We've got a retail brand that wants a big hairy remote-control spider for kids of six and up, to sit on the shelf at about $30. It should scuttle over the kitchen floor with its legs going, glow at the eyes while it's on, and give grandma a fright. They'll take 100,000 sets a year, and we build them under contract. We need to be at $7 ex works for spider and remote, without batteries.

Make it big, but no more than 330 mm across or long with the legs moving, 100 mm high and 450 g with batteries. On fresh batteries it should do at least 0.3 m/s on hard floors, get over the 2 mm edge of a play mat, and turn round on the spot so a small child can get it out of a corner. One set of ordinary corner-shop batteries should last two hours of driving. The remote must reach 4 m indoors, on a band that's licence-free in both Europe and the US, and stay within 110 x 110 x 35 mm, not counting any aerial. It has to pass EN 71, EN 62115 and ASTM F963. For us that means drops from 850 mm, a 90 N tug on anything a child can grab, no sharp ends, and batteries that can't be reached without a tool.

We're a normal toy factory: sewing room, spray and flocking booths, plastic presses and blow moulding, our own toolroom, assembly lines. Around us are suppliers for circuit boards, sheet metal, die casting, turned and headed parts, wire, rubber, foam and motors.

**Design reasoning**

**1. What the brief asks of the drive**

At the 450 g limit the toy weighs 4.4 N. Rolling drag at 5% is 0.22 N. The legs have to move whenever it drives, the toy must turn on the spot, and a child will grab a leg while the motors run. That last case sets the strength of the leg drive.

**2. Wheels carry it, legs only wriggle**

- *Walking legs:* a foot that swings 7° either way at 118 mm from its pivot travels about 29 mm. For 0.3 m/s, two strokes a cycle need 300 / (2 x 29) = 5.2 Hz without slip. Each leg would also need a lift motion and a stiff hip.
- *Hidden wheels:* two driven wheels and a free caster carry the weight. The feet are drawn 9.5 mm above the floor. This wins on cost and speed.
- *Steering:* one motor with a caster that turns only in reverse would save a motor, but it can't turn on the spot. I use one motor per wheel.

**3. Fitting two motors in a narrow head**

- The head is 66 mm wide over its fur and 61.6 inside. Two 130-size motors end to end across it need 2 x (2 + 25 + 8) = 70 mm, so they don't fit. They lie lengthwise, side by side, 17 mm apart, and crown gears turn the drive through 90°.
- Reduction is 28/8 x 32/10 x 36/10 = 40.3. At 9,000 rpm the 30 mm tyres turn at 223 rpm, which gives 0.35 m/s.
- Each wheel gets 0.6 mN m x 40.3 x 0.62 = 15 mN m running and 60 at stall. It needs 0.11 N x 15 mm = 1.7 mN m for rolling, plus 3 for the legs (2 N on a slider, still to be tested, x 1.5 mm).
- Gears alternate nylon and acetal, so no gear meshes with its own material. The acetal crown gear still thrusts on the acetal case, and needs a washer there. The loose gears turn on 2 mm steel pins, and the axles run in plain holes of the case; ball bearings would spend money on a load of 2 N a wheel. That load bends the axle to 2.05 N x 5.3 mm / 0.785 mm³ = 14 MPa.

**4. One crank for four legs**

- A gear with as many teeth as the output gear carries a crank of 1.5 mm throw, so the legs beat at 3.7 Hz. The crank moves one acetal slider per side, and four pins on the slider swing four leg roots. One crank and slider per side is far cheaper than eight linkages.
- The two middle roots are driven inboard of their posts and the outer two outboard. They therefore swing opposite ways, by 6 to 8° each way.

**5. Legs meant to give before the drive breaks**

- There is no slip clutch; the hip is the fuse. It is solid semi-rigid PVC, 5.8 mm thick, and folds at about 5.8³/6 x 23 MPa = 0.75 N m, or 7 N on a foot.
- Pushed nearer the hip, a leg can put an estimated 115 N on a 4 mm slider pin: 115 x 2.8 / 6.28 = 51 MPa, against about 60 for acetal. That leaves out the notch at the pin's square foot, which needs a radius.
- The same hip in ABS would hold to about 1.3 N m and nearly double the pin's stress, which breaks it.
- Each leg ends in a 6 mm square tenon, glued 8 mm deep in its nylon root. All bends of a leg lie in one plane, so it needs a plain two-part mould and fits left or right. Four leg shapes make eight legs.

**6. Hair without sewing**

A sewn plush skin costs hand work on every toy and would foul the moving legs. I flock the mouldings: 2 mm fibre on legs and palps, 0.5 mm on the body. The ABS shells are 1.7 mm thick and the belly 2.2 mm.

**7. Cells, belly and balance**

- The toy draws about 0.45 A. AAA cells, at perhaps 0.7 Ah on that drain, last 1.6 h. AA cells at 1.5 Ah last 3.3 h. Four AAs give the motors 6 V and lie two by two in the abdomen.
- The door has a tab and a captive screw. Moulded stops take a cell's blow in a fall, so the contact leaves aren't flattened.
- The belly stands 4 mm off the floor, the gearbox's keel 3.85, the power switch's knob 3 and the caster's fork 2.9. Higher would clear rugs, but looks less like a spider.
- I estimate the centre of mass 6 mm behind the axle and 31 mm up. The spider nods forward when braked harder than 9.81 x 6/31 = 1.9 m/s², so the controller has to ramp its speed at no more than 1.2 m/s², which isn't in the model yet. From 0.35 m/s it then stops in 0.35² / (2 x 1.2) = 0.051 m.

**8. Radio and handset**

- A 2.4 GHz link needs a radio chip at both ends. A 27 MHz pair with a one-transistor detector is cheaper and legal in both markets, but needs a longer aerial.
- That aerial is soft stranded wire in a semi-rigid PVC tube with a blunt cap, 192 mm above the shell.
- The handset is two ABS shells with five buttons and two AA cells. Its cell door is the same piece as the spider's.

**9. How the pieces are made**

- *Shells, roots, gears, sliders, legs, wheels:* injection moulded; 100,000 sets carry the tools. Most deep walls have 0.6 to 1° of draft, and most edges where mould halves shut on each other lean 4°.
- *Axles, caster pin and stem:* headed from wire. Gear pins are plain cut wire.
- *Cell contacts:* stamped spring steel, with barbs that hold in moulded grooves.
- *Tyres:* moulded natural rubber, stretched on.
- *Bought:* motors, switches, lamps, plugs, screws, ribbon, fibre, the handset's aerial wire. The boards come from a board house.

**10. Leads**

Motor and switch leads run through barbed combs on top of the gearbox. The eyes' leads clip into the head shell and come off with it. Cells, switch, motors and eyes each have their own kind of plug. The two motors share one, and swapping them only mirrors the steering.

**11. Assembly and service**

1. Flock legs, palps and shells. Trim the gate scars on the hubs of wheels and output gears flush, as these have only 0.15 to 0.3 mm of end play. Press pinions on motors, output gears on axles, tyres on wheels.
2. Stack the gearbox from above in its right half, drive three screws, press on both wheels.
3. Fit contacts, ribbon, caster and switch in the chassis.
4. Lay in sliders, roots and cover. Lower the gearbox so that its cranks enter the sliders' open forks.
5. Fit the receiver and plug in cells, switch and motors. Lay in the palps, put on the head with its lamps, plug in the eyes and close the dome. Five screws from below hold head and dome.
6. Glue in the legs, load the cells, screw on the door. Build the handset apart.

The five screws open the body again. A torn leg can't be replaced without its root.

**12. Check against the brief**

- Size with legs moving: met, about 300 mm across and 290 long, against 330.
- Height: met, 85 mm of the 100 allowed.
- Mass: met on estimate, 350 g with cells where 450 is the limit; 50 g more would still pass.
- Speed: met, 0.35 m/s on fresh cells for the 0.3 asked.
- 2 mm mat edge: to be tested. The caster's fork, the lowest thing under the belly apart from the wheels, clears it by 0.9 mm. Climbing needs 2.05 N x 15 mm x 0.5 = 15 mN m a wheel, against 60 at stall, and good grip. Carpet is out.
- Turning on the spot: met, by driving the wheels opposite ways.
- Legs going: met, each side's four swing whenever its wheel is driven.
- Two hours' driving: to be tested; 3.3 h on paper, with alkaline cells.
- Reach of 4 m: to be tested; I expect about 5.
- Licence-free band: met, 27 MHz.
- Handset: met, 96 x 96 x 31 mm over the buttons and the aerial's collar, within 110 x 110 x 35.
- Glowing eyes: met, two green lamps.
- EN 71, EN 62115 and ASTM F963: not shown as a whole. Besides the points below, a laboratory must check how the flock burns and how hot stalled motors get.
- Drops: to be tested. The axle's 14 MPa is for rolling only; its bending when a wheel lands first must be worked out.
- 90 N tug: to be tested. The leg's glue sees 90 / 170 mm² = 0.5 MPa. But pulled along its root, a front leg can put 90 x 26.7 / 13.5 = 178 N on its slider pin, or 79 MPa, which is too much. The chassis must get a stop for the root, or the slider a thicker pin.
- No sharp ends: to be tested with the tug. The legs end in balls, but the aerial's cut wire is covered only as long as its tube stays glued in the collar. The wire ends 4 mm below the cap's tip and the tube 2.5, so a lost cap alone still leaves it 1.5 mm inside. So the wire is soft, stranded and insulated: with the tube pulled out, a spring wire would stand 179 mm above the collar as a 1 mm spike, while this one flops over. The PVC tube has to stand up by itself. At an estimated 100 MPa it sags about 12 mm when held level, which has to be tried.
- Cells behind a tool: met, a captive cross-head screw holds each door; whether it stays shut in a fall belongs to the drops.
- $7: not costed; parts, tools and labour have to be added up before release. Wheels instead of walking, one crank a side, flock, plain bearings, 27 MHz and the shared door serve it.
- Still open: the overloaded slider pins and the radius at their feet, the crown gears' washers, the controller's speed ramp, and fur on the third and hind legs that just brushes at the end of the drive's play. Those legs must be set further apart.

design.py (build123d, millimetres) builds the pieces and their assembly, and ends with product, the parts list, where each made piece names the folder of its shop programs. Part 1 of 3:

FILE: design.py
"""Radio-controlled flocked toy spider and its handset. The spider faces -y; its left side is +x."""
import functools
import math
from bisect import bisect
from itertools import accumulate

from build123d import *


LEFT, RIGHT = 1, -1
SIDES = (LEFT, RIGHT)
DRAFT, FINE_DRAFT = 1, 0.6
SHUT_OFF = 4  # lean of the edges at which a mould's halves shut on each other
RUN = 0.2  # play of moulded running fits
PRESS = 0.02  # moulded bores under the plain size of their shafts; the knurls add 0.1 and are not drawn

# Thread-forming screws and their bosses
SCREW_D, PILOT_D, CLEAR_D, BOSS_D, HEAD_ROOM_D, WELL_D = 2.3, 1.9, 2.5, 5, 4.8, 7.6

# Body, over the pile: y, half width, bottom, top, fullness above and below, height of the seam
HEAD_MID, ABDOMEN_MID = 15, 35
BODY_ROWS = [
    (0, 33, -2, 53, 2.5, 3, HEAD_MID),
    (10, 32.5, -2, 53, 2.5, 3, HEAD_MID),
    (20, 30, -2, 51, 2.5, 3, HEAD_MID),
    (26, 28, -2.5, 49.5, 2.5, 3.2, HEAD_MID),
    (31, 27, -3, 50, 2.4, 3.4, 19),
    (36, 27.5, -3, 56, 2.2, 3.6, 23),
    (42, 32, -3, 64, 2.1, 3.4, 28),
    (50, 39, -3, 71, 2, 3, ABDOMEN_MID),
    (58, 44, -4, 75, 2, 2.7, ABDOMEN_MID),
    (68, 47.5, -6, 78.5, 2, 2.5, ABDOMEN_MID),
    (79, 48.5, -7, 79.5, 2, 2.5, ABDOMEN_MID),
]
HEAD_FRONT, ABDOMEN_REAR = 39, 49  # depth of the two rounded ends
SEAM_RISE = (26, 50)  # the seam climbs from head to abdomen between these y
WAIST_Y, WAIST_LAP, WAIST_GAP, TONGUE_LIFT = 29, 2, 0.1, 2.1  # joint between head shell and dome
BODY_PILE, LIMB_PILE = 0.5, 2  # length of the flock; the mouldings are so much smaller
BELLY, WALL = 4, 2.2  # the flat belly is bare, and as thick as the handset's wall
FLOOR, FLOOR_ROUND = BELLY + WALL, 1
SHELL_T, SHELL_RIM, SHELL_LIP, SHELL_TRIM = 1.7, 0.8, 0.9, 1.3  # depths under the bare face: inside, rim, lip, end of ribs and bosses
RIM, LIP_GAP, LIP_H = 1, 0.15, 1.5  # stepped joint of the handset
JAW_X, JAW_Y, JAW_R, JAW_SWEEP = 5.3, -35.5, 6, 4.5
EYE_X, EYE_Z, EYE_SEAT_Y = 8.5, 31, -31.5
CLIP_X, CLIPS_Y, CLIP_Z, CLIP_PITCH = -11, (-9, 16), 44.4, 2.2  # notched ribs in the head that hold the eyes' leads
HEAD_SCREW = (0, -27)
DOME_SCREWS = [(s * x, y) for x, y in ((32, 61), (23, 109.5)) for s in SIDES]

# Legs: corners of the centre line (outward, up) from the mouth of the root, and radii over the pile.
# They are of semi-rigid PVC (Shore D 50). The 5.8 core of the hip bends at 0.75 N m, 7 N on a foot, so that no pin of the drive gets over 115 N
LEG_Z = 11.5
LEG_BENDS = (5.5, 20, 10, 80, 15)  # hip, foot of the thigh, knee, arch of the shin, ankle
LEG_RADII = (4.9, 4.9, 5.7, 6, 5.6, 5, 4)
LEG_LINES = {
    "Front": [(5, 0), (9, 17), (27, 72), (64, 61), (102, 43), (108, 2)],
    "Second": [(5, 0), (10, 15), (15, 68), (46, 62), (79, 55), (100, 2)],
    "Third": [(5, 0), (10, 16), (18, 61), (53, 54), (89, 43), (105, 2)],
    "Hind": [(5, 0), (11, 14), (30, 67), (76, 58), (119, 47), (107, 2)],
}
LEGS = tuple(LEG_LINES)
LEG_MOUTH = {"Front": (36, -31.5), "Second": (43.5, -10), "Third": (44.5, 6), "Hind": (41, 28)}
LEG_HEADING = {"Front": -79, "Second": -12, "Third": 25, "Hind": 57}  # degrees back from straight sideways
LEG_LEAN = {"Front": 14, "Second": 0, "Third": 8, "Hind": 0}  # backward
TENON_W, TENON_R, TENON_L, FERRULE_L, GLUE_GAP = 6, 1.6, 8, 10, 0.05  # a square tenon in the root's ferrule
SCAR_ROOM, PALP_SCAR_W = 0.6, 3.6  # pockets behind a leg's tenon and a palp's flange, for the scars of their gates
PALP_ROOT, PALP_HEADING, PALP_NECK, PALP_NECK_L, PALP_FLANGE, PALP_EAR = (17.5, -35, 12.8), -76, 4.4, 5.5, 1.4, 3.4
PALP_LINE, PALP_BENDS, PALP_RADII = [(6, 0), (22, 21), (51, 9)], (7, 9), (4.1, 4.6, 4.4, 3.7)

# Leg roots and sliders
POSTS = {"Front": (6, -17), "Second": (26, -7), "Third": (26, 2.6), "Hind": (6.5, 11.8)}
LEVERS = {"Front": 13.5, "Second": -11.5, "Third": -11, "Hind": 13}  # post to drive pin; minus is inboard
INNER_POST, OUTER_POST = (4, 3.7, FLOOR + 0.3), (BOSS_D, 4.6, 9)  # diameter at the foot, radius of the root's hub, height of its underside
POST_PLAY, ROOT_T, ROOT_ARM_R, ROOT_EYE_R, ROOT_CORE_D, ROOT_CORE_PITCH = 0.15, 5, 3.7, 4.4, 1.6, 4.5
# A root gives way where it swings past its neighbour or the tyre: half width at the post and at the knuckle, and how far its elbow lies behind the mouth
ROOT_SHAPES = {"Front": (3.4, ROOT_ARM_R, 8.4), "Second": (4.3, ROOT_ARM_R, 9.2), "Third": (3, ROOT_ARM_R, 9.2), "Hind": (3.4, 2.7, 9.2)}
THROW, OVERRUN, CRANK_D, DRIVE_PIN_D, SLOT_REACH = 1.5, 0.5, 4.4, 4, 0.4
CRANK_POSE = {LEFT: 160, RIGHT: -20}
SLIDER_X, SLIDER_Y, SLIDER_TAIL_X, SLIDER_Z, FORK_T, FORK_W = (12.2, 21.8), (-19.4, 14.6), 16.6, (6.5, 8.7), 3.6, 14
GUIDES, GUIDE_D, KEEPER_GAP = [(19, -10.5), (15.2, 9.6)], 2.4, 0.3
COVER_Z, COVER_T, COVER_MARGIN, COVER_CUP, COVER_SCREWS = LEG_Z + ROOT_T / 2 + RUN, 1.6, 3.3, 1, [(0, -9.5), (0, 6.5)]
LEG_WINDOW, LEG_SILL = (-26.5, 25), 8  # y span and lower edge of the opening in each flank


def step(point, distance, angle):
    return point[0] + distance * math.cos(math.radians(angle)), point[1] + distance * math.sin(math.radians(angle))


# Gear trains, drawn in (y, z)
MODULE, PRESSURE_ANGLE, SHIFT, BACKLASH = 0.5, 20, 0.3, 0.06
Z_MOTOR, Z_CROWN, Z_PINION, Z_MIDDLE, Z_OUTPUT = 8, 28, 10, 32, 36
RATIO = Z_CROWN / Z_MOTOR * Z_MIDDLE / Z_PINION * Z_OUTPUT / Z_PINION
WHEEL_D, RIM_D, WHEEL_X, TYRE_W, WHEEL_FLANGE, TYRE_GRIP = 30, 25, 18, 3.6, 1, 0.5
TO_MIDDLE, TO_CROWN, TO_ECCENTRIC = 70, 163, 18  # the motors lie ahead of the axle
AXLE = (34.6, WHEEL_D / 2)
MIDDLE = step(AXLE, MODULE * (Z_OUTPUT + Z_PINION) / 2, TO_MIDDLE)
CROWN = step(MIDDLE, MODULE * (Z_MIDDLE + Z_PINION) / 2, TO_CROWN)
ECCENTRIC = step(AXLE, MODULE * Z_OUTPUT, TO_ECCENTRIC)
SHAFT_D, PLATE_X, THRUST_X, HUB_X, HUB_D = 2, 1, 2.6, 2.75, 4.4
OUTPUT_X, MIDDLE_X, CROWN_X = (HUB_X, 6.2), (6.8, 9.2), (11.25, 12.7)  # faces of the three large wheels
CASE_WALL, CASE_LOW_X, CASE_HIGH_X, GEAR_ROOM, END_PLAY = 1.3, 10, 16, 0.4, 0.15
CASE_ROUND, MIDDLE_THRUST_D = 0.7, 4  # inside corners of the case; the pad that the middle gear runs against
JOURNAL_D, CRANK_TIP, AXLE_BOSS_X, WHEEL_FACE = 7.6, SLIDER_X[0] + FORK_T + 0.4, 15.5, WHEEL_X + WHEEL_FLANGE + TYRE_W
AXLE_X, PIN_HEAD_D, PIN_HEAD_T = (0.3, WHEEL_FACE - 1.2), 4, 0.8
AXLE_COLLAR_X = CASE_LOW_X - END_PLAY - PIN_HEAD_T
CROWN_PIN_L, MIDDLE_PIN_L, ECCENTRIC_PIN_L, PIN_CHAMFER, PIN_PLAY = 30, 24, 18, 0.2, 0.1
CASE_EARS, EAR_X, CASE_LIP = [(0, 43), (47, 37), (21, 12.4)], (3, 7), 1.2  # ear faces on the left and right half
FOOT, FOOT_Z, FOOT_T = (20, 54.5), 27, 2.6
COMBS_Y, COMB_X, COMB_GAP, COMB_BARB, LEAD_D, HOLD_DOWN_Y = (-7, 15), (6.5, 13.5), 1, 0.2, 1.2, 8  # fingers that pinch the leads on top of the case
MOTOR_D, MOTOR_FLATS, MOTOR_L, MOTOR_NOSE, MOTOR_TAIL = 20, 15, 25, (6, 1.6), (10, 2)  # 130 frame
MOTOR_SHAFT_L, MOTOR_TAG_Z, MOTOR_TAG_L, PINION_L, PINION_BORE_L = 8, 3, 2, 5.5, 4.5
MOTOR_X, MOTOR_Y = PLATE_X + MOTOR_FLATS / 2, CROWN[0] - 14
MOTOR_RPM, MOTOR_NM, MOTOR_STALL_NM, GEAR_YIELD = 9000, 0.0006, 0.0024, 0.62

# Free wheel
CASTER_Y, TRAIL, CASTER_D, CASTER_W = 114.5, 7, 11, 4
CASTER_WELL_R, CASTER_ROOF, FORK_TOP, CHEEK_T, FORK_NOSE = 13.2, 16, 15.5, 1.6, 2.8
STEM_Z, STEM_HEAD_H, STEM_LIFT = (10.7, 24.3), 1.4, 0.3  # foot and underside of the head; the caster drops by the lift when the toy is picked up
THRUST_Z, THRUST_T, THRUST_SCREWS = STEM_Z[1] + STEM_HEAD_H, 2, [(s * 6.5, CASTER_Y) for s in SIDES]

# Cell bay for IEC LR6 (AA) cells, from the middle of its door, z inward
CELL_D, CELL_L, CELL_PITCH, CELL_Z = 14.3, 50.3, 14.6, 9
BAY_L, BAY_W, BAY_WALL = 56.2, 30, 2
BAY_ROUND, BAY_EDGE = 1, 2.5  # inside and outside corners, of the caster's well too
DIVIDER_X, DIVIDER_T, DIVIDER_H = (6, 20), 1.4, 4.2  # ribs between the two rows of cells
RIBBON_W, RIBBON_T, RIBBON_Y = 10, 0.15, -14
DOOR_L, DOOR_W, DOOR_T, DOOR_SCREW_X, DOOR_CUP_H, DOOR_TAB_W, DOOR_TAB_T, DOOR_TAB_REACH = 58.4, 32.2, 1.6, 33.6, 3.4, 8, 1.7, 2.4
DOOR_SCREW_L, DOOR_SCREW_Z, SHANK_D, SHANK_L, KEEPER_D, DOOR_BOSS_D = 12, 2, 1.7, 6.8, 2, 5.4  # the thread can't drop back through the door's hole
GROOVE_U, GROOVE_W, LAND_W = (-1, 0.25), (8.6, 12.4), 4.4  # back and front of a groove, from the land that a contact lies on; its width in the inner and outer layer
RAIL_T, PIP_GAP = 1.4, 6.2  # the rails beside a plus contact let a cell's pip reach it, but not its flat end
STOP_U, STOP_W, STOP_Z = 4, 2.5, 6  # a stop beside each leaf takes the cell's blow in a fall: its height over the land, its width, and where its ramp begins
CONTACT_T, CONTACT_H, CONTACT_BEND, BARB_BITE, PAD_D, PAD_H, DIMPLE_D = 0.25, 9, 1, 0.15, 4, 0.3, 0.6
LEAF_W, LEAF_L, FOLD_Y, RAMP_ANGLE, RAMP_L, LEAF_FREE = 5.8, 8.4, -5.7, 50, 3.8, 35  # unloaded, a leaf rises at LEAF_FREE degrees; it presses with 2 to 6 N
TAG_W, TAG_L, TAG_HOLE_D, TAG_SLOT, TAG_NECK, TAG_PAD_W = 2.4, 2.8, 1.2, 1, 0.3, 5
SPIDER_BAY = (0, 84, BELLY)

# Receiver and power switch
BOARD_T, RECEIVER_SIZE, RECEIVER_Z, RECEIVER_HOLES, RECEIVER_RESTS = 1.6, (48, 44), 43.5, [(-20, 0), (20, 0)], [(-12.7, -14), (12.7, -14)]
# JST headers: span of the outer pins, length, width, height, height with the plug. Only the two motors, whose pins are alike, share a kind
HEADERS = {"PH2": (2, 5.9, 4.5, 6, 8), "PH3": (4, 7.9, 4.5, 6, 8), "XH2": (2.5, 7.4, 5.75, 7, 9.8), "ZH2": (1.5, 4.5, 3.5, 4.5, 5.6)}
SOCKET_KINDS = {"Right motor": "PH2", "Eyes": "ZH2", "Left motor": "PH2", "Switch": "PH3", "Battery": "XH2"}
SOCKET_PITCH, SOCKET_Y, LEAD_BEND, EYE_LEAD_D = 8.8, -17, 6, 1.1
SOCKETS = {name: (SOCKET_PITCH * k, SOCKET_Y) for k, name in enumerate(SOCKET_KINDS, -2)}
AERIAL_PAD, AERIAL_H, AERIAL_X, AERIAL_Y = (-20, 18), 19, 14, (-8, 12)  # a loop of wire above the board
SWITCH_Y, SWITCH_Z, SWITCH_HOLES, SWITCH_TRAVEL, SWITCH_KNOB, SWITCH_SCREW_D = -1.5, 9.5, 15, 3, 3, 2

# Handset: x to the right, y up, z toward the buttons
HANDSET_AT, HANDSET_YAW = (-161, -92), 61
HANDSET_W, HANDSET_H, HANDSET_T, HANDSET_CORNER, HANDSET_EDGE = 96, 87, 30, 9, 6
ARCH = (0, HANDSET_H - HANDSET_W / 2)
PANEL_INSET, PANEL_DEPTH = 7, 0.6
BUTTON_D, BUTTON_PITCH, BUTTON_Y, BUTTON_PROUD, BUTTON_STROKE, BUTTON_FLOAT = 10, 16, 50, 1, 0.25, 0.5
BUTTONS = {"forward": (0, BUTTON_Y + BUTTON_PITCH), "reverse": (0, BUTTON_Y - BUTTON_PITCH), "left": (-BUTTON_PITCH, BUTTON_Y),
           "right": (BUTTON_PITCH, BUTTON_Y), "demo": (0, BUTTON_Y)}
LAMP = (0, 76)
COLLAR_D, COLLAR_H, SLEEVE_D, SLEEVE_WALL, ANTENNA_TOP, CAP_D, CAP_L = 8, 9, 5, 1, 279, 7.4, 13
NUB_ANGLE, NUB_R, NUB_Z, NUB_W, NUB_T, NUB_TRAVEL = 61, 42.5, 1.3, 2.8, 2, 2  # power switch on the right shoulder
HANDSET_BAY = (0, 23.5, -HANDSET_T / 2)
HANDSET_SCREWS = [(s * x, y) for x, y in ((38.5, 9.5), (35, 53)) for s in SIDES]
SENDER_Z, SENDER_HOLES, SENDER_PADS, WIRE_D, WIRE_Y = 3.5, [(-19, 64), (19, 64)], [(15.5, 43), (19, 43)], 1, 72
NUB_BODY, NUB_PINS, NUB_LEGS = (8.8, 4.4), (2, 0.9), (8.2, 1.5)  # SK12D07: case; pitch and hole of its pins and of its frame's legs
TACT_W, TACT_H, STEM_H, TACT_STEM_D = 6, 3.2, 7, 3.5


# ---------------------------------------------------------------- shapes that many pieces use

def belt(circles, grow=0.0, z=0.0):
    """The outline that runs anticlockwise round circles (x, y, r); r below 0 is a hollow corner."""
    circles = [(x, y, r + grow) for x, y, r in circles]
    if len(circles) == 1:
        return Wire.make_circle(circles[0][2], Plane((*circles[0][:2], z)))
    pairs = list(zip(circles, circles[1:] + circles[:1]))
    normals = [math.degrees(math.atan2(b[1] - a[1], b[0] - a[0]) - math.acos((a[2] - b[2]) / math.dist(a[:2], b[:2]))) for a, b in pairs]
    on = lambda c, angle: (*step(c, c[2], angle), z)
    edges = []
    for (a, b), before, after in zip(pairs, normals[-1:] + normals, normals):
        turn = (after - before) % 360 - (360 if a[2] < 0 else 0)
        edges += [Edge.make_three_point_arc(on(a, before), on(a, before + turn / 2), on(a, after)), Edge.make_line(on(a, after), on(b, after))]
    return Wire(edges)


def drafted(circles, z0, z1, grow=0.0, draft=DRAFT):
    """That outline raised from z0 to z1, narrowing by the draft."""
    less = abs(z1 - z0) * math.tan(math.radians(draft))
    return Solid.make_loft([belt(circles, grow, z0), belt(circles, grow - less, z1)], ruled=True)


def round_top(solid, radius):
    return solid.fillet(radius, solid.faces().sort_by(Axis.Z)[-1].edges())


def oblong(x0, x1, y0, y1, r):
    return [(x1 - r, y0 + r, r), (x1 - r, y1 - r, r), (x0 + r, y1 - r, r), (x0 + r, y0 + r, r)]


def block(x0, x1, y0, y1, z0, z1):
    return Solid.make_box(abs(x1 - x0), abs(y1 - y0), abs(z1 - z0), Plane((min(x0, x1), min(y0, y1), min(z0, z1))))


def pin(at, d, z0, z1, draft=0.0):
    """A round post or core pin, d across at z0, narrowing toward z1."""
    plane, h = Plane((*at, z0), x_dir=(1, 0, 0), z_dir=(0, 0, math.copysign(1, z1 - z0))), abs(z1 - z0)
    return Solid.make_cone(d / 2, d / 2 - h * math.tan(math.radians(draft)), h, plane) if draft else Solid.make_cylinder(d / 2, h, plane)


def lead_in(at, d, z, way, size=0.3):
    """The chamfer at the mouth z of a hole that runs along way."""
    return Solid.make_cone(d / 2 + size, d / 2 - 0.1, size + 0.1, Plane((*at, z), x_dir=(1, 0, 0), z_dir=(0, 0, way)))


def pilot(at, mouth, floor, d=PILOT_D):
    return [pin(at, d + 0.05, mouth, floor, FINE_DRAFT), lead_in(at, d, mouth, math.copysign(1, floor - mouth))]


def spigot(at, d, z0, z1, draft=0.0, size=0.3):
    """A post with a chamfered tip."""
    tip = d / 2 - (z1 - z0 - size) * math.tan(math.radians(draft))
    return [pin(at, d, z0, z1 - size, draft), Solid.make_cone(tip, tip - size, size, Plane((*at, z1 - size)))]


def screw_well(at, outside, top, hole=CLEAR_D):
    """A counterbore from the outside that leaves a floor of 2 under the screw's head."""
    return [pin(at, HEAD_ROOM_D, top - 2, outside - 1, -FINE_DRAFT), pin(at, hole, top - 2, top + 1)]


def turned(points, axis=Axis.Z):
    """A closed profile of (radius, height) revolved about z."""
    return Solid.revolve(Face(Wire.make_polygon([(r, 0, z) for r, z in points])), 360, axis)


# ---------------------------------------------------------------- the body's skin

def section(y, half, z0, z1, above, below, mid):
    points = []
    for k in range(32):
        c, s = math.sin(k * math.pi / 16), -math.cos(k * math.pi / 16)
        n, high = (above, z1 - mid) if s > 0 else (below, mid - z0)
        r = (abs(c) ** n + abs(s) ** n) ** (-1 / n)
        points.append(Vector(half * r * c, y, mid + high * r * s))
    return Wire([Edge.make_spline(points, periodic=True, parameters=list(range(33)))])


def domed(row, depth):
    """Rows that close an end over depth."""
    y, half, z0, z1, above, below, mid = row
    shares = (0.97, 0.93, 0.87, 0.8, 0.7, 0.6, 0.5, 0.4, 0.3, 0.2, 0.1)
    return [(y + depth * math.sqrt(1 - f * f), half * f, mid + (z0 - mid) * f, mid + (z1 - mid) * f, above, below, mid) for f in shares]


def even(rows, count=44):
    """Rows at even steps, on curves that pass through the given ones and never overshoot them."""
    steps = [math.hypot(b[0] - a[0], max(abs(v - u) for u, v in zip(a[1:4], b[1:4]))) for a, b in zip(rows, rows[1:])]
    rates = [[(v - u) / h for u, v in zip(a, b)] for a, b, h in zip(rows, rows[1:], steps)]
    slopes = [rates[0], *([2 * p * q / (p + q) if p * q > 0 else 0 for p, q in zip(a, b)] for a, b in zip(rates, rates[1:])), rates[-1]]
    run, out = [0, *accumulate(steps)], []
    for i in range(count):
        s = i * run[-1] / (count - 1)
        k = min(bisect(run, s), len(steps)) - 1
        t, h = (s - run[k]) / steps[k], steps[k]
        out.append([(1 + 2 * t) * (1 - t) ** 2 * a + t * (1 - t) ** 2 * h * p + t * t * (3 - 2 * t) * b + t * t * (t - 1) * h * q
                    for a, b, p, q in zip(rows[k], rows[k + 1], slopes[k], slopes[k + 1])])
    return out


@functools.cache
def skin(inset=0.0):
    """Head, jaws, waist and abdomen as one solid with a flat belly, inset from the bare face under the pile."""
    rows, deep = [], BODY_PILE + inset
    for a, row, b in zip(BODY_ROWS[:1] + BODY_ROWS, BODY_ROWS, BODY_ROWS[1:] + BODY_ROWS[-1:]):
        thick = [deep * math.hypot(1, (b[i] - a[i]) / (b[0] - a[0])) for i in (1, 2, 3)]
        rows.append((row[0], row[1] - thick[0], row[2] + thick[1], row[3] - thick[2], *row[4:]))
    rows = domed(rows[0], deep - HEAD_FRONT)[::-1] + rows + domed(rows[-1], ABDOMEN_REAR - deep)
    with BuildPart() as body:
        add(Solid.make_loft([section(*row) for row in even(rows)]))
        split(bisect_by=Plane.XY.offset(BELLY + WALL * inset / SHELL_T))
        with BuildSketch(Plane((0, JAW_Y, HEAD_MID))):
            with Locations((JAW_X, JAW_SWEEP), (-JAW_X, JAW_SWEEP)):
                Circle(JAW_R - deep)
            Trapezoid(2 * (JAW_X + JAW_R - deep) + 0.4, JAW_SWEEP + 0.3, 86, align=(Align.CENTER, Align.MIN))
            split(bisect_by=Plane.XZ, keep=Keep.BOTTOM)
        revolve(axis=Axis((0, JAW_Y, HEAD_MID), (1, 0, 0)))
    return body.part


def seam_height(y):
    """On the climb between head and abdomen."""
    return HEAD_MID + (ABDOMEN_MID - HEAD_MID) * (y - SEAM_RISE[0]) / (SEAM_RISE[1] - SEAM_RISE[0])


def below_seam(lift=0.0):
    line = [(-90, HEAD_MID + lift), (SEAM_RISE[0], HEAD_MID + lift), (SEAM_RISE[1], ABDOMEN_MID + lift), (180, ABDOMEN_MID + lift), (180, -60), (-90, -60)]
    return Solid.extrude(Face(Wire.make_polygon([(-100, y, z) for y, z in line])), (200, 0, 0))


def ahead_of(y):
    return block(-99, 99, -89, y, -59, 150)


# ---------------------------------------------------------------- cell bay, shared by spider and handset

def bay_depth(layers):
    return CELL_Z + CELL_PITCH * (layers - 0.5) + 0.15


def bay_spread(from_roof):
    """How far the draft has opened each wall."""
    return from_roof * math.tan(math.radians(FINE_DRAFT))


BAY = oblong(-BAY_L / 2, BAY_L / 2, -BAY_W / 2, BAY_W / 2, 1)
DOOR = oblong(-DOOR_L / 2, DOOR_L / 2, -DOOR_W / 2, DOOR_W / 2, 1.5)
DOOR_LUG = [(DOOR_L / 2 - 4, -11, 2), (DOOR_SCREW_X - 1.4, -8, 2), (DOOR_SCREW_X, 0, WELL_D / 2), (DOOR_SCREW_X - 1.4, 8, 2), (DOOR_L / 2 - 4, 11, 2)]
DOOR_HINGE_X = -BAY_L / 2 - BAY_WALL - 0.3
DOOR_THREAD_Z = (DOOR_SCREW_Z + SHANK_L + 0.1, DOOR_SCREW_Z + DOOR_SCREW_L + 0.6)
# Both layers lie the same way round, so that an inner cell slides in over the outer layer's leaf: plus to +x in the first row, to -x in the second
ROWS_Y = (-CELL_PITCH / 2, CELL_PITCH / 2)
INNER, OUTER = 0, 1
CONTACT_FOOT = (bay_depth(1) - CELL_Z, CONTACT_H / 2)  # from a cell's axis to the end of its groove
OUTER_TAG_Y = CONTACT_FOOT[OUTER] + TAG_NECK + CONTACT_BEND + CONTACT_T / 2


def layer_depth(layer):
    """From the roof to the axis of the cells."""
    return CONTACT_FOOT[INNER] + layer * CELL_PITCH


TAG_SLIT_TOP = CELL_Z + OUTER_TAG_Y + CONTACT_T


def bay_box(layers):
    """Rounded at its roof, and filleted to the floor but for the place where the door's tab hooks."""
    top = bay_depth(layers) + BAY_WALL
    box = round_top(drafted(BAY, top, 1, BAY_WALL, -FINE_DRAFT), BAY_EDGE) + drafted(BAY, WALL, 1, BAY_WALL + bay_spread(top) + BAY_ROUND + 0.1, 0)
    foot = box.faces().filter_by(Plane.XY).sort_by(Axis.Z)[1].inner_wires()[0]
    return box.fillet(BAY_ROUND, foot.edges()) - block(DOOR_HINGE_X - DOOR_TAB_REACH, DOOR_HINGE_X, -DOOR_TAB_W / 2 - RUN, DOOR_TAB_W / 2 + RUN, WALL, WALL + BAY_ROUND)


def door_lug():
    return drafted(DOOR_LUG, 1, DOOR_CUP_H + BAY_WALL, BAY_WALL)


def tag_pads(layers):
    """The wall leans round each tag's slit."""
    return [drafted(oblong(BAY_L / 2 + 1, BAY_L / 2 + BAY_WALL + 0.4, y - TAG_PAD_W / 2, y + TAG_PAD_W / 2, 0.3), TAG_SLIT_TOP + 1, DOOR_CUP_H, 0, -SHUT_OFF) for y in ROWS_Y if layers > 1]


def bay_walls(layers):
    boss = [(DOOR_SCREW_X, 0, DOOR_BOSS_D / 2), (BAY_L / 2 + 1, 0, 1.2)]
    return [bay_box(layers), door_lug(), *tag_pads(layers), drafted(boss, DOOR_CUP_H, DOOR_THREAD_Z[1] + 1.2, 0, FINE_DRAFT)]


def dividers(z, way):
    return [drafted(oblong(*sorted(s * x for x in DIVIDER_X), -DIVIDER_T / 2, DIVIDER_T / 2, 0.5), z, z + way * DIVIDER_H) for s in SIDES]


def cell_stops(depth):
    """In the two corners where the cells' flat ends lie, from the roof past the axis of the outer layer, with a ramp toward the door."""
    x, y = BAY_L / 2, BAY_W / 2
    stop = drafted(oblong(x - STOP_U, x, y - STOP_W, y + 2, 0.5), depth, 0, 0, FINE_DRAFT).split(Plane((x - STOP_U, 0, STOP_Z), z_dir=(1, 0, 1)))
    return [stop, Rot(0, 0, 180) * stop]


def tab_window():
    return block(DOOR_HINGE_X - 0.4, -BAY_L / 2 + 1, -DOOR_TAB_W / 2 - RUN, DOOR_TAB_W / 2 + RUN, -1, WALL + DOOR_TAB_T + 1)


def tag_slits(layers):
    """The outer layer's two tags slide in through these, under the door's lug."""
    half, reach = TAG_W / 2 + 0.1, BAY_L / 2 + BAY_WALL + TAG_L + 0.4
    return [drafted(oblong(BAY_L / 2 - 0.6, reach, y - half, y + half, 0.1), TAG_SLIT_TOP, 1, 0, -FINE_DRAFT) for y in ROWS_Y if layers > 1]


def contact_grooves(layers):
    """A T-groove for each terminal at +x and one for the links at -x. The outer layer's is wider; it ends on a step, and a funnel leads on between the inner rails."""
    depth, ledge, mouth, cuts = bay_depth(layers), CELL_Z + CONTACT_FOOT[OUTER], (GROOVE_U[1] / 2, RAIL_T + 1), []
    for end, y, more in [(1, y, 0) for y in ROWS_Y] + [(-1, 0, CELL_PITCH)]:
        across = lambda back, front, y, w, r: oblong(*sorted(end * (BAY_L / 2 - u) for u in (back, front)), y - w / 2, y + w / 2, r)
        slot = lambda back, front, w: drafted(across(back, front, y, w + more, 0.05), depth, 1, 0, -FINE_DRAFT)
        grooves = Part() + slot(*GROOVE_U, GROOVE_W[INNER])
        if layers > 1:
            grooves += slot(*GROOVE_U, GROOVE_W[OUTER]).split(Plane.XY.offset(ledge), Keep.BOTTOM)
            cuts += [slot(*mouth, GROOVE_W[INNER]).split(Plane.XY.offset(ledge), Keep.BOTTOM),
                     Solid.make_loft([belt(across(*mouth, y, w + more, 0.05), 0, z) for w, z in ((GROOVE_W[INNER], ledge), (PIP_GAP, ledge + 4))], ruled=True)]
        cuts += [slot(*mouth, PIP_GAP), grooves - [drafted(across(-3, 0, row, LAND_W, 0.4), depth, 1, 0, FINE_DRAFT) for row in ROWS_Y]]
    return cuts


def bay_hollows(layers):
    """The room for the cells, the door's rebate, tab window and screw seat, and the ways for contacts, tags and ribbon."""
    depth, screw, end = bay_depth(layers), (DOOR_SCREW_X, 0), BAY_L / 2 - RAIL_T
    through_roof = lambda x0, x1, y, w: block(x0, x1, y - w / 2, y + w / 2, depth - 0.5, depth + BAY_WALL + 0.5)
    slots = [through_roof(BAY_L / 2 - TAG_SLOT, BAY_L / 2, y, TAG_W + RUN) for y in ROWS_Y]
    slots += [through_roof(-RIBBON_W / 2 - RUN, RIBBON_W / 2 + RUN, RIBBON_Y, TAG_SLOT + RUN)] if layers > 1 else []
    room = round_top(drafted(oblong(-end, end, -BAY_W / 2, BAY_W / 2, BAY_ROUND + 0.2), depth, -1, 0, -FINE_DRAFT), BAY_ROUND)
    return [room - dividers(depth, -1) - cell_stops(depth), drafted(DOOR, DOOR_T, -1, RUN, 0), drafted(DOOR_LUG, DOOR_T, -1, RUN, 0),
            pin(screw, WELL_D + 2 * RUN, DOOR_CUP_H, 0), pin(screw, SCREW_D + 0.5, DOOR_THREAD_Z[0], 0, -FINE_DRAFT), *pilot(screw, *DOOR_THREAD_Z),
            tab_window(), *contact_grooves(layers), *tag_slits(layers), *slots]


def make_cell_door():
    screw = (DOOR_SCREW_X, 0)
    with BuildPart() as door:
        with BuildSketch():
            add([Face(belt(DOOR)), Face(belt(DOOR_LUG))])
        extrude(amount=DOOR_T)
        add([pin(screw, WELL_D - 0.2, DOOR_T, DOOR_CUP_H, DRAFT), *dividers(DOOR_T, 1)])
        with BuildSketch(Plane.XZ):  # the tab hooks over the floor beside the bay
            x0, x1, z = DOOR_HINGE_X, -BAY_L / 2, WALL + RUN
            Polygon((x0, 0), (x1, 0), (x1, z + DOOR_TAB_T - 1.2), (x1 - 1.2, z + DOOR_TAB_T), (x0 - DOOR_TAB_REACH, z + DOOR_TAB_T), (x0 - DOOR_TAB_REACH, z + 0.3), (x0 - 1.8, z), (x0, z), align=None)
        extrude(amount=DOOR_TAB_W / 2, both=True)
        add(screw_well(screw, 0, DOOR_SCREW_Z + 2, KEEPER_D), mode=Mode.SUBTRACT)
    return door.part


# A contact lies on the bay's end wall: x across, y from the cell's axis toward the roof, z toward the cell
CONTACT_KINDS = {"plus": (0, None), "minus": (None, 0), "link": (ROWS_Y[1], ROWS_Y[0])}  # x of the raised pad and of the leaf


def leaf_rise(layer):
    """The angle of a leaf to its plate when a cell presses it."""
    room = BAY_L + 2 * bay_spread(layer_depth(layer)) - CONTACT_T - PAD_H - CELL_L
    return math.degrees(math.asin((room - 2 * (CONTACT_BEND + CONTACT_T)) / LEAF_L))


def contact_outline(kind, layer, leaf_end, tag_end):
    """The flat plate with two barbs on each edge, and its leaf and tag as far as these y. Corners are (x, y, radius)."""
    groove = lambda y: (GROOVE_W[layer] + (CELL_PITCH if kind == "link" else 0)) / 2 + bay_spread(layer_depth(layer) - y)
    top, foot, leaf = -CONTACT_H / 2, CONTACT_FOOT[layer], CONTACT_KINDS[kind][1]
    half = groove(foot) - 0.1
    barbs = [corner for y in (-3, 1.5) for corner in ((half, y, 0), (groove(y) + BARB_BITE, y, 0), (groove(y) + BARB_BITE, y + 0.3, 0), (half, y + 1.6, 0))]
    edge = [(half, top, 0.4), *barbs, (half, foot, 0.3)]
    tongue = lambda x, w, root, end: [(x - w / 2, root, 0), (x - w / 2, end, 0), (x + w / 2, end, 0), (x + w / 2, root, 0)]
    return [*(tongue(leaf, LEAF_W, top, leaf_end) if leaf is not None else []), *edge,
            *(tongue(0, -TAG_W, foot, tag_end) if kind != "link" else []), *[(-x, y, r) for x, y, r in edge[::-1]]]


def contact_bosses(kind, layer):
    """Place and diameter of each emboss: the pad, and two dimples that fill the outer groove's draft."""
    pad, x = CONTACT_KINDS[kind][0], (GROOVE_W[layer] + (CELL_PITCH if kind == "link" else 0)) / 2 - 1.1
    return [((pad, 0), PAD_D)] * (pad is not None) + [((s * x, CONTACT_H / 2 - 1.25), DIMPLE_D) for s in SIDES if layer == OUTER]


def tag_hole(layer):
    """The middle of the solder hole: an inner tag goes straight through the roof, an outer one is bent back through the wall."""
    reach = BAY_WALL + TAG_L / 2
    return Plane((0, OUTER_TAG_Y, -reach), z_dir=(0, 1, 0)) if layer == OUTER else Plane((0, CONTACT_FOOT[INNER] + reach, CONTACT_T / 2))


def make_contact(kind, layer):
    leaf, rise, radius = CONTACT_KINDS[kind][1], leaf_rise(layer), CONTACT_BEND + CONTACT_T / 2
    tag_end = CONTACT_FOOT[layer] + (TAG_NECK if layer == OUTER else BAY_WALL + TAG_L)
    corners = contact_outline(kind, layer, FOLD_Y, tag_end)
    with BuildPart() as contact:
        with BuildSketch() as plate:
            Polygon(*[c[:2] for c in corners], align=None)
            for x, y, r in [c for c in corners if c[2]]:
                fillet(plate.vertices().sort_by_distance((x, y, 0))[0], r)
        extrude(amount=CONTACT_T)
        for at, d in contact_bosses(kind, layer):
            add(pin(at, d + 2 * PAD_H, CONTACT_T, CONTACT_T + PAD_H, 45))
            add(pin(at, d + 2 * PAD_H, 0, PAD_H, 45), mode=Mode.SUBTRACT)
        if leaf is not None:  # folded toward the door, with a ramp to each side of its hump
            with BuildSketch(Plane.YZ.offset(leaf)):
                with BuildLine():
                    fold = JernArc((FOLD_Y, CONTACT_T / 2), (-1, 0), radius, rise - 180)
                    ramp = PolarLine(fold @ 1, LEAF_L, rise)
                    hump = JernArc(ramp @ 1, ramp % 1, radius, -rise - RAMP_ANGLE)
                    PolarLine(hump @ 1, RAMP_L, -RAMP_ANGLE)
                trace(line_width=CONTACT_T)
            extrude(amount=LEAF_W / 2, both=True)
        if kind != "link" and layer == OUTER:
            with BuildSketch(Plane.YZ):
                with BuildLine():
                    FilletPolyline((tag_end - TAG_NECK, CONTACT_T / 2), (OUTER_TAG_Y, CONTACT_T / 2), (OUTER_TAG_Y, -BAY_WALL - TAG_L), radius=radius)
                trace(line_width=CONTACT_T)
            extrude(amount=TAG_W / 2, both=True)
        if kind != "link":
            with Locations(tag_hole(layer)):
                Cylinder(TAG_HOLE_D / 2, 2 * CONTACT_T, mode=Mode.SUBTRACT)
    return contact.part


def make_ribbon():
    """Glued to the back of the roof, it runs under the inner cells and up the far wall, and its tail lies beneath the door."""
    roof, wall, lap = bay_depth(2) - RIBBON_T, BAY_W / 2 - RIBBON_T, bay_depth(2) + BAY_WALL + RIBBON_T / 2
    with BuildPart() as ribbon:
        with BuildSketch(Plane.YZ):
            with BuildLine():
                tail = DOOR_T + RIBBON_T * 0.8
                FilletPolyline((RIBBON_Y + 12, lap), (RIBBON_Y, lap), (RIBBON_Y, roof), (wall, roof), (wall, tail), (RIBBON_Y + 2, tail), radius=(0.5, 0.5, BAY_ROUND, 0.5))
            trace(line_width=RIBBON_T)
        extrude(amount=RIBBON_W / 2, both=True)
    return ribbon.part


# ---------------------------------------------------------------- chassis and shells

def leg_windows():
    return [drafted(oblong(*sorted((s * 21, s * 45)), *LEG_WINDOW, 0.3), LEG_SILL, 30, 0, -SHUT_OFF) for s in SIDES]


def post_of(leg):
    return INNER_POST if LEVERS[leg] > 0 else OUTER_POST


def posts_like(kind):
    return [(s * x, y) for leg, (x, y) in POSTS.items() for s in SIDES if post_of(leg) == kind]


def palp_place(side):
    x, y, z = PALP_ROOT
    return Pos(side * x, y, z) * Rot(0, 0, PALP_HEADING if side == LEFT else 180 - PALP_HEADING)


def palp_notches():
    half = PALP_NECK / 2 + 0.03
    neck = drafted(oblong(-PALP_NECK_L - 0.5, 3, -half, half, 0.1), -half, 10, 0, -SHUT_OFF)
    flange = block(-PALP_NECK_L - PALP_FLANGE - 0.1, 0.1 - PALP_NECK_L, -PALP_EAR - 0.1, PALP_EAR + 0.1, -half, 10)
    scar = drafted(oblong(-PALP_NECK_L - PALP_FLANGE - SCAR_ROOM, -PALP_NECK_L - 0.5, -PALP_SCAR_W / 2, PALP_SCAR_W / 2, 0.2), -half, 10, 0, -FINE_DRAFT)
    return [palp_place(s) * (neck + flange + scar) for s in SIDES]


def chassis_screws():
    return [(HEAD_SCREW, HEAD_MID)] + [(at, ABDOMEN_MID) for at in DOME_SCREWS]


def make_chassis():
    base, bay, caster = BELLY + 1, Pos(SPIDER_BAY), (0, CASTER_Y)
    feet = [(s * FOOT[0], FOOT[1]) for s in SIDES]
    switch = [(s * SWITCH_HOLES / 2, SWITCH_Y) for s in SIDES]
    board = [(x, SPIDER_BAY[1] + y) for x, y in RECEIVER_HOLES]
    roof, hollow = BELLY + bay_depth(2), skin(SHELL_T).solid()
    with BuildPart() as chassis:
        add(skin() & below_seam())
        add(skin(SHELL_LIP) & below_seam(LIP_H))
        add(hollow.fillet(FLOOR_ROUND, hollow.faces().filter_by(Plane.XY).sort_by(Axis.Z)[0].edges()), mode=Mode.SUBTRACT)
        add(leg_windows(), mode=Mode.SUBTRACT)
        # what stands on the curved floor is trimmed to it
        seats = [palp_place(s) * drafted(oblong(-PALP_NECK_L - PALP_FLANGE - SCAR_ROOM - 1.1, -2, -PALP_EAR - 1.2, PALP_EAR + 1.2, 0.5), HEAD_MID - PALP_ROOT[2] - 0.2, -12, 0, -FINE_DRAFT) for s in SIDES]
        wells = [pin(at, WELL_D, top, 0, -FINE_DRAFT) for at, top in chassis_screws()]
        shoulders = [pin(at, kind[0] + 2.2, kind[2] - 0.1, 0, -DRAFT) for kind in (INNER_POST, OUTER_POST) for at in posts_like(kind)]
        caster_well = round_top(pin(caster, 2 * (CASTER_WELL_R + BAY_WALL), CASTER_ROOF + BAY_WALL, 0, -DRAFT), BAY_EDGE)
        web = drafted(oblong(-9, 9, SPIDER_BAY[1] + BAY_W / 2 + 1, CASTER_Y - 8, 0.5), CASTER_ROOF + BAY_WALL, 0, 0, -DRAFT)
        add((Part() + [*seats, *wells, *shoulders, caster_well, web, *[bay * w for w in bay_walls(2)]]) & skin(SHELL_TRIM))
        # leg drive: posts, slider rails and guide pegs, bosses for the cover
        add([solid for at in posts_like(INNER_POST) for solid in spigot(at, INNER_POST[0], INNER_POST[2] - 0.1, COVER_Z + COVER_T, FINE_DRAFT)]
            + [pin(at, OUTER_POST[0], OUTER_POST[2] - 0.1, COVER_Z, FINE_DRAFT) for at in posts_like(OUTER_POST)]
            + [block(s * (x - 0.6), s * (x + 0.6), SLIDER_Y[0] + 2, y, base, SLIDER_Z[0] - 0.05) for s in SIDES for x, y in ((13.6, ECCENTRIC[0] + FORK_W / 2 + 2), (20.2, SLIDER_Y[1]))]
            + [solid for s in SIDES for x, y in GUIDES for solid in spigot((s * x, y), GUIDE_D, base, SLIDER_Z[1])]
            + [pin(at, BOSS_D, COVER_Z - COVER_CUP, base, -DRAFT) for at in COVER_SCREWS])
        # bosses for gearbox, switch and receiver, and for the caster's stem and cap
        add([pin(at, BOSS_D, FOOT_Z, base, -FINE_DRAFT) for at in feet] + [pin(at, BOSS_D - 0.6, SWITCH_Z, base, -DRAFT) for at in switch]
            + [pin(at, BOSS_D, RECEIVER_Z, roof + 1, -DRAFT) for at in board] + [pin((x, SPIDER_BAY[1] + y), 2.6, RECEIVER_Z, roof + 1, -DRAFT) for x, y in RECEIVER_RESTS]
            + [pin(caster, BOSS_D, STEM_Z[1] - STEM_LIFT, CASTER_ROOF, -DRAFT)] + [pin(at, BOSS_D, THRUST_Z, CASTER_ROOF, -DRAFT) for at in THRUST_SCREWS])
        add([bay * cut for cut in bay_hollows(2)], mode=Mode.SUBTRACT)
        add([round_top(pin(caster, 2 * CASTER_WELL_R, CASTER_ROOF, 0, -DRAFT), BAY_ROUND), pin(caster, SHAFT_D + RUN, CASTER_ROOF, STEM_Z[1]), lead_in(caster, SHAFT_D + RUN, STEM_Z[1] - STEM_LIFT, -1),
             *palp_notches(), *[cut for at, top in chassis_screws() for cut in screw_well(at, BELLY, top)]], mode=Mode.SUBTRACT)
        # openings in the belly: wheels, gearbox sump, switch knob
        sump, knob = CASE_LOW_X + CASE_WALL + 0.3, (SWITCH_KNOB + SWITCH_TRAVEL) / 2
        slots = [oblong(*sorted((s * (WHEEL_X - 0.6), s * (WHEEL_FACE + 0.6))), AXLE[0] - WHEEL_D / 2, AXLE[0] + WHEEL_D / 2, 1) for s in SIDES]
        slots += [oblong(-sump, sump, AXLE[0] - 8, AXLE[0] + 11.5, 0.5), oblong(-knob - OVERRUN, knob + OVERRUN, SWITCH_Y - 2, SWITCH_Y + 2, 0.3)]
        add([drafted(slot, 14, 0, 0.1, FINE_DRAFT) for slot in slots], mode=Mode.SUBTRACT)
        holes = [(at, COVER_Z - COVER_CUP, FLOOR - 0.4) for at in COVER_SCREWS] + [(at, COVER_Z, FLOOR) for at in posts_like(OUTER_POST)]
        holes += [(at, FOOT_Z, FLOOR + 5) for at in feet] + [(at, THRUST_Z, CASTER_ROOF + BAY_WALL) for at in THRUST_SCREWS] + [(at, SWITCH_Z, 0, 0.8 * SWITCH_SCREW_D) for at in switch]
        add([cut for hole in holes + [(at, RECEIVER_Z, roof + 1.2) for at in board] for cut in pilot(*hole)], mode=Mode.SUBTRACT)
    return chassis.part


def shell_bosses(places, seam, depth):
    """Screw bosses that hang from a shell down to the chassis, and their pilot holes."""
    bosses = (Part() + [pin(at, BOSS_D - 0.4, seam, 90, -FINE_DRAFT) for at in places]) & skin(SHELL_TRIM)
    return bosses, [cut for at in places for cut in pilot(at, seam, seam + depth)]


def eye_place(side):
    return Pos(side * EYE_X, EYE_SEAT_Y, EYE_Z) * Rot(90, 0, 0)


def eye_holes():
    return [eye_place(s) * pin((0, 0), 3 + 2 * GLUE_GAP, 0, 60) for s in SIDES]  # for 3 mm (T-1) lamps


def make_head_shell():
    bosses, pilots = shell_bosses([HEAD_SCREW], HEAD_MID, 17)
    seats = Part() + [drafted(oblong(s * EYE_X - 2.6, s * EYE_X + 2.6, EYE_SEAT_Y - 8, EYE_SEAT_Y, 0.4), EYE_Z - 2.6, 60, 0, -FINE_DRAFT) for s in SIDES]
    hold_down = drafted(oblong(-6, 6, HOLD_DOWN_Y - 0.7, HOLD_DOWN_Y + 0.7, 0.5), CASE_TOP + KEEPER_GAP, 60, 0, -FINE_DRAFT)  # the wheels' load lifts the gearbox's nose against it
    clips = [drafted(oblong(CLIP_X - 3, CLIP_X + 3, y - 0.6, y + 0.6, 0.3), CLIP_Z, 60, 0, -FINE_DRAFT) for y in CLIPS_Y]
    notches = [block(x - COMB_GAP / 2, x + COMB_GAP / 2, y - 1, y + 1, CLIP_Z, CLIP_Z + 2) for y in CLIPS_Y for x in (CLIP_X - CLIP_PITCH / 2, CLIP_X + CLIP_PITCH / 2)]
    with BuildPart() as shell:
        add((skin() & ahead_of(WAIST_Y)) - below_seam())
        add(skin(SHELL_RIM) & below_seam(LIP_H + 0.2), mode=Mode.SUBTRACT)
        add((skin(SHELL_LIP) & ahead_of(WAIST_Y + WAIST_LAP)) - below_seam(TONGUE_LIFT))  # tongue under the dome
        add(skin(SHELL_T), mode=Mode.SUBTRACT)
        add([bosses, (seats + [hold_down, *clips]) & skin(SHELL_TRIM)])
        add(pilots + notches + eye_holes() + [block(s * EYE_X - 2, s * EYE_X + 2, EYE_SEAT_Y, EYE_SEAT_Y + 1.2, EYE_Z - 4, EYE_Z + 2) for s in SIDES], mode=Mode.SUBTRACT)
    return shell.part


def make_abdomen_dome():
    bosses, pilots = shell_bosses(DOME_SCREWS, ABDOMEN_MID, 17)
    with BuildPart() as dome:
        add(skin() - ahead_of(WAIST_Y + WAIST_GAP) - below_seam())
        add(skin(SHELL_RIM) & (below_seam(LIP_H + 0.2) + ahead_of(WAIST_Y + WAIST_LAP + 0.2)), mode=Mode.SUBTRACT)
        add(skin(SHELL_T), mode=Mode.SUBTRACT)
        add(bosses)
        add(pilots, mode=Mode.SUBTRACT)
    return dome.part


# ---------------------------------------------------------------- legs, palps, roots, sliders

def bends_of(line, bends):
    """For each corner of a centre line: where its bend starts and ends, the way in, its axis and its angle."""
    points, out = [Vector(0, 0), *map(Vector, line)], []
    for a, b, c, radius in zip(points, points[1:], points[2:], bends):
        u, v = (b - a).normalized(), (c - b).normalized()
        angle, normal = u.get_angle(v), u.cross(v).normalized()
        reach = radius * math.tan(math.radians(angle / 2))
        out.append((b - u * reach, b + v * reach, u, Axis(b - u * reach + normal.cross(u) * radius, normal), angle))
    return out


def limb(line, bends, radii, inset=0.0):
    """A tapering round limb along a bent line in the xy plane, with a ball tip."""
    radii, start, tip, solids = [r - inset for r in radii], Vector(0, 0), Vector(line[-1]), []
    across = lambda at, way: Plane(at, x_dir=(0, 0, -1), z_dir=way)
    straight = lambda a, b, r0, r1: (Solid.make_cone(r0, r1, (b - a).length, across(a, b - a)) if r0 != r1 else Solid.make_cylinder(r0, (b - a).length, across(a, b - a)))
    for (begin, end, way, axis, angle), r0, r1 in zip(bends_of(line, bends), radii, radii[1:]):
        solids += [straight(start, begin, r0, r1), Solid.revolve(Face(Wire.make_circle(r1, across(begin, way))), angle, axis)]
        start = end
    return Part() + [*solids, straight(start, tip, *radii[-2:]), Solid.make_sphere(radii[-1], across(tip, tip - start), 0, 90)]


TENON = oblong(-TENON_W / 2, TENON_W / 2, -TENON_W / 2, TENON_W / 2, TENON_R)

def tenon_socket(reach):
    """The socket with its lead-in, and the room before its mouth as far as reach. The tenon stops on the sloping rim of a pocket that takes its gate's scar."""
    floor = GLUE_GAP - TENON_L * math.tan(math.radians(FINE_DRAFT))
    return Plane.YZ * (Part() + [drafted(TENON, 0, -TENON_L, GLUE_GAP, FINE_DRAFT), drafted(TENON, -TENON_L, -TENON_L - SCAR_ROOM, floor, 35),
                                 drafted(TENON, 0, -0.5, 0.4, 45), drafted(TENON, 0, reach, 0.4, -DRAFT)])


def make_leg(leg):
    with BuildPart() as core:
        add(limb(LEG_LINES[leg], LEG_BENDS, LEG_RADII, LIMB_PILE))
        add(Plane.YZ * drafted(TENON, 0, -TENON_L, 0, FINE_DRAFT))
    return core.part


def make_palp():
    half = PALP_NECK / 2
    with BuildPart() as palp:
        add(limb(PALP_LINE, PALP_BENDS, PALP_RADII, LIMB_PILE))
        with BuildSketch(Plane.YZ):  # a square neck keeps it from turning
            Rectangle(PALP_NECK, PALP_NECK)
        extrude(amount=-PALP_NECK_L)
        add(block(-PALP_NECK_L - PALP_FLANGE, -PALP_NECK_L, -half, half, -PALP_EAR, PALP_EAR))
    return palp.part


def make_pile(line, bends, radii):
    with BuildPart() as pile:
        add(limb(line, bends, radii))
        add(limb(line, bends, radii, LIMB_PILE - GLUE_GAP), mode=Mode.SUBTRACT)
    return pile.part


def leg_seat(leg, side):
    """Where a leg sits in its root, from the root's post."""
    (x, y), (px, py), heading = LEG_MOUTH[leg], POSTS[leg], LEG_HEADING[leg]
    return Pos(side * (x - px), y - py) * Rot(0, 0, heading if side == LEFT else 180 - heading) * Rot(90 - side * LEG_LEAN[leg], 0, 0)


def make_root(leg, side):
    seat, lever, (post, hub, underside) = leg_seat(leg, side), side * LEVERS[leg], post_of(leg)
    at_post, at_knuckle, behind = ROOT_SHAPES[leg]
    elbow, low, ferrule = tuple((seat * Pos(-behind, 0)).position)[:2], underside - LEG_Z, LEG_RADII[0]
    slot_end = (lever + math.copysign(SLOT_REACH, lever), 0)
    knuckle = slot_end if LEVERS[leg] > 0 else (0, 0)
    with BuildPart() as root:
        with BuildSketch():
            Circle(hub)
            add([Face(belt([(0, 0, at_post), (*slot_end, ROOT_EYE_R if LEVERS[leg] > 0 else ROOT_ARM_R)])), Face(belt([(*knuckle, at_knuckle), (*elbow, ROOT_ARM_R)]))])
            with Locations((lever, 0)):
                SlotCenterToCenter(2 * SLOT_REACH, DRIVE_PIN_D + RUN, mode=Mode.SUBTRACT)
        extrude(amount=ROOT_T / 2, both=True)
        add(pin((0, 0), 2 * hub - 0.8, 0, low, DRAFT))  # a long hub keeps the outer legs from sagging
        add(seat * Plane.YZ.location * turned([(0, 0), (ferrule, 0), (ferrule, -TENON_L - RUN), (ferrule - 1.8, -FERRULE_L), (0, -FERRULE_L)]))
        add([seat * tenon_socket(1), pin((0, 0), post + POST_PLAY, low, ROOT_T / 2, FINE_DRAFT), lead_in((0, 0), post + POST_PLAY, low, 1, 0.2)], mode=Mode.SUBTRACT)
        arm = Vector(knuckle) - Vector(elbow)
        add([pin(tuple(Vector(elbow) + arm.normalized() * k * ROOT_CORE_PITCH)[:2], ROOT_CORE_D, -ROOT_T, ROOT_T)  # cores against sink
             for k in range(1, int(arm.length / ROOT_CORE_PITCH - 0.2))] or [], mode=Mode.SUBTRACT)
    return root.part


def drive_pin(leg):
    return POSTS[leg][0] + LEVERS[leg], POSTS[leg][1]


def make_slider(side):
    """The axle's boss and the gearbox's foot keep the tail and the fork from lifting."""
    (x0, x1), (y0, y1), (z0, z1), (ey, ez) = SLIDER_X, SLIDER_Y, SLIDER_Z, ECCENTRIC
    gap, top, back, tail = (CRANK_D + RUN) / 2, FOOT_Z - 0.1 - KEEPER_GAP, AXLE[1] - BOSS_D / 2 - KEEPER_GAP, ey + FORK_W / 2 + 0.8
    with BuildPart() as slider:
        with BuildSketch(Plane.XY.offset(z0)):
            add([Face(belt(oblong(x0, x1, y0, y1, 2.2))), Face(belt(oblong(x0, SLIDER_TAIL_X, 0, tail, 1)))])
            with Locations(*GUIDES):
                SlotCenterToCenter(2 * (THROW + OVERRUN), GUIDE_D + RUN, rotation=90, mode=Mode.SUBTRACT)
        extrude(amount=z1 - z0)
        add([solid for leg in LEGS for solid in spigot(drive_pin(leg), DRIVE_PIN_D, z1, COVER_Z - 0.6, FINE_DRAFT)])
        add([drafted(oblong(x0, SLIDER_TAIL_X, y1 + 5, tail, 1), z1, back), drafted(oblong(x0 + 0.1, x0 + 0.1 + FORK_T, ey - FORK_W / 2, ey + FORK_W / 2, 0.8), z1, top, 0, FINE_DRAFT)])
        gusset = drafted(oblong(x0 + 0.6, x0 + FORK_T - 0.4, AXLE[0] + 5, ey, 0.5), z1, ez)
        add(gusset.split(Plane((0, AXLE[0] + 5, back), z_dir=(0, 1, -1))))
        with BuildSketch(Plane.YZ):  # the fork, open at the top with a lead-in for the crank
            low = ez - THROW - CRANK_D / 2 - OVERRUN
            half = [(gap - 0.04, low), (gap + 0.05, top - 1.2), (gap + 0.9, top)]
            Polygon(*[(ey + u, z) for u, z in half], *[(ey - u, z) for u, z in half[::-1]], align=None)
        extrude(amount=x1, mode=Mode.SUBTRACT)
        if side == RIGHT:
            mirror(about=Plane.YZ, mode=Mode.REPLACE)
    return slider.part


def make_root_cover():
    posts = {leg: (*POSTS[leg], COVER_MARGIN) for leg in LEGS}
    left = [posts["Front"], (20, POSTS["Front"][1] + 1, COVER_MARGIN), posts["Second"], posts["Third"], (20, POSTS["Hind"][1] - 1, COVER_MARGIN), posts["Hind"]]
    rest = CROWN[1] - MOTOR_D / 2 - CASE_WALL - 0.2 - COVER_Z
    with BuildPart() as cover:
        with BuildSketch():
            add(Face(belt(left + [(-x, y, r) for x, y, r in left[::-1]])))
            with Locations(*posts_like(INNER_POST)):
                Circle((INNER_POST[0] + 0.1) / 2, mode=Mode.SUBTRACT)
            with Locations((0, SWITCH_Y)):
                RectangleRounded(12, 7, 0.5, mode=Mode.SUBTRACT)
        extrude(amount=COVER_T)
        add([pin(at, WELL_D - 0.2, 0, -COVER_CUP, DRAFT) for at in COVER_SCREWS])  # these two heads are sunk, to clear the gearbox
        add([pin(at, HEAD_ROOM_D, COVER_T - COVER_CUP, COVER_T) for at in COVER_SCREWS] + [pin(at, CLEAR_D, -COVER_CUP, COVER_T) for at in COVER_SCREWS + posts_like(OUTER_POST)], mode=Mode.SUBTRACT)
        add([drafted(oblong(s * 9 - 3, s * 9 + 3, MOTOR_REAR + 2, MOTOR_REAR + 3.2, 0.4), COVER_T, rest) for s in SIDES])  # the gearbox's nose rests on these
    return cover.part


# ---------------------------------------------------------------- gears, wheels and gearbox

def gear_outline(teeth, shift=0.0):
    """Involute teeth, the first on +x; small pinions are topped to keep a land."""
    alpha, pitch = math.radians(PRESSURE_ANGLE), MODULE * teeth / 2
    base, root, tip = pitch * math.cos(alpha), pitch + MODULE * (shift - 1.25), pitch + MODULE * (shift + {Z_MOTOR: 0.85, Z_PINION: 0.95}.get(teeth, 1))
    involute = lambda a: math.tan(a) - a
    thick = MODULE * (math.pi / 2 + 2 * shift * math.tan(alpha)) - BACKLASH
    half = lambda r: math.degrees(thick / (2 * pitch) + involute(alpha) - involute(math.acos(min(base / r, 1))))
    low = max(base, root)
    radii, edges = [low, (2 * low + tip) / 3, tip], []
    for k in range(teeth):
        on = lambda r, s, more=0: (*step((0, 0), r, (k + more) * 360 / teeth + s * half(r)), 0)
        edges += [Edge.make_three_point_arc(*[on(r, s) for r in radii]) for s in SIDES]
        edges += [Edge.make_line(on(tip, -1), on(tip, 1)), Edge.make_line(on(root, 1), on(root, -1, 1))]
        edges += [Edge.make_line(on(root, s), on(low, s)) for s in SIDES if low > root]
    return Face(Wire(edges))


def tip_radius(teeth):
    return MODULE * (teeth / 2 + 1 - SHIFT)


def bore(d, z0, z1):
    return [pin((0, 0), d, z0, z1), lead_in((0, 0), d, z0, 1, 0.15)]


def web_recess(z, way, inner, outer):
    """Cores a wheel's face out between hub and rim."""
    return turned([(inner, z), (outer, z), (outer - 0.2, z + way * 1.6), (inner + 0.2, z + way * 1.6)])


def make_motor_pinion():
    with BuildPart() as gear:
        extrude(gear_outline(Z_MOTOR, SHIFT), PINION_L, dir=(0, 0, 1))
        add(bore(SHAFT_D - PRESS, 0, PINION_BORE_L), mode=Mode.SUBTRACT)  # the motor's shaft bottoms in it
    return gear.part


def make_crown_gear():
    back, face = CROWN_X[1], CROWN_X[0]
    inner, outer, high = 6.5, MODULE * Z_CROWN / 2 + 0.7, 1.1
    flank = lambda r, foot, land: Wire.make_polygon([(r, -foot / 2, face), (r, foot / 2, face), (r, land / 2, face - high), (r, -land / 2, face - high)])
    tooth = Solid.make_loft([flank(inner, 0.7, 0.3), flank(outer, 1.25, 0.16)], ruled=True)
    with BuildPart() as gear:
        add(pin((0, 0), 2 * outer + 0.3, face, back))
        with PolarLocations(0, Z_CROWN):
            add(tooth)
        extrude(Pos(0, 0, face) * gear_outline(Z_PINION, SHIFT), face - MIDDLE_X[0] + 0.3, dir=(0, 0, -1))
        add(pin((0, 0), HUB_D - 0.5, MIDDLE_X[0], HUB_X, 1.5 * DRAFT))
        add(bore(SHAFT_D + RUN, HUB_X, back), mode=Mode.SUBTRACT)
    return gear.part


def make_middle_gear():
    with BuildPart() as gear:
        extrude(Pos(0, 0, MIDDLE_X[0]) * gear_outline(Z_MIDDLE, -SHIFT), MIDDLE_X[1] - MIDDLE_X[0], dir=(0, 0, 1))
        extrude(Pos(0, 0, HUB_X) * gear_outline(Z_PINION, SHIFT), MIDDLE_X[0] - HUB_X, dir=(0, 0, 1))
        add(bore(SHAFT_D + RUN, HUB_X, MIDDLE_X[1]), mode=Mode.SUBTRACT)
    return gear.part


def make_output_gear():
    with BuildPart() as gear:
        extrude(Pos(0, 0, OUTPUT_X[0]) * gear_outline(Z_OUTPUT, -SHIFT), OUTPUT_X[1] - OUTPUT_X[0], dir=(0, 0, 1))
        add(pin((0, 0), HUB_D + 0.4, OUTPUT_X[1], AXLE_COLLAR_X, DRAFT))
        add([web_recess(OUTPUT_X[0], 1, 2.5, 6.8), *bore(SHAFT_D - PRESS, HUB_X, CASE_LOW_X), lead_in((0, 0), SHAFT_D, AXLE_COLLAR_X, -1)], mode=Mode.SUBTRACT)
    return gear.part
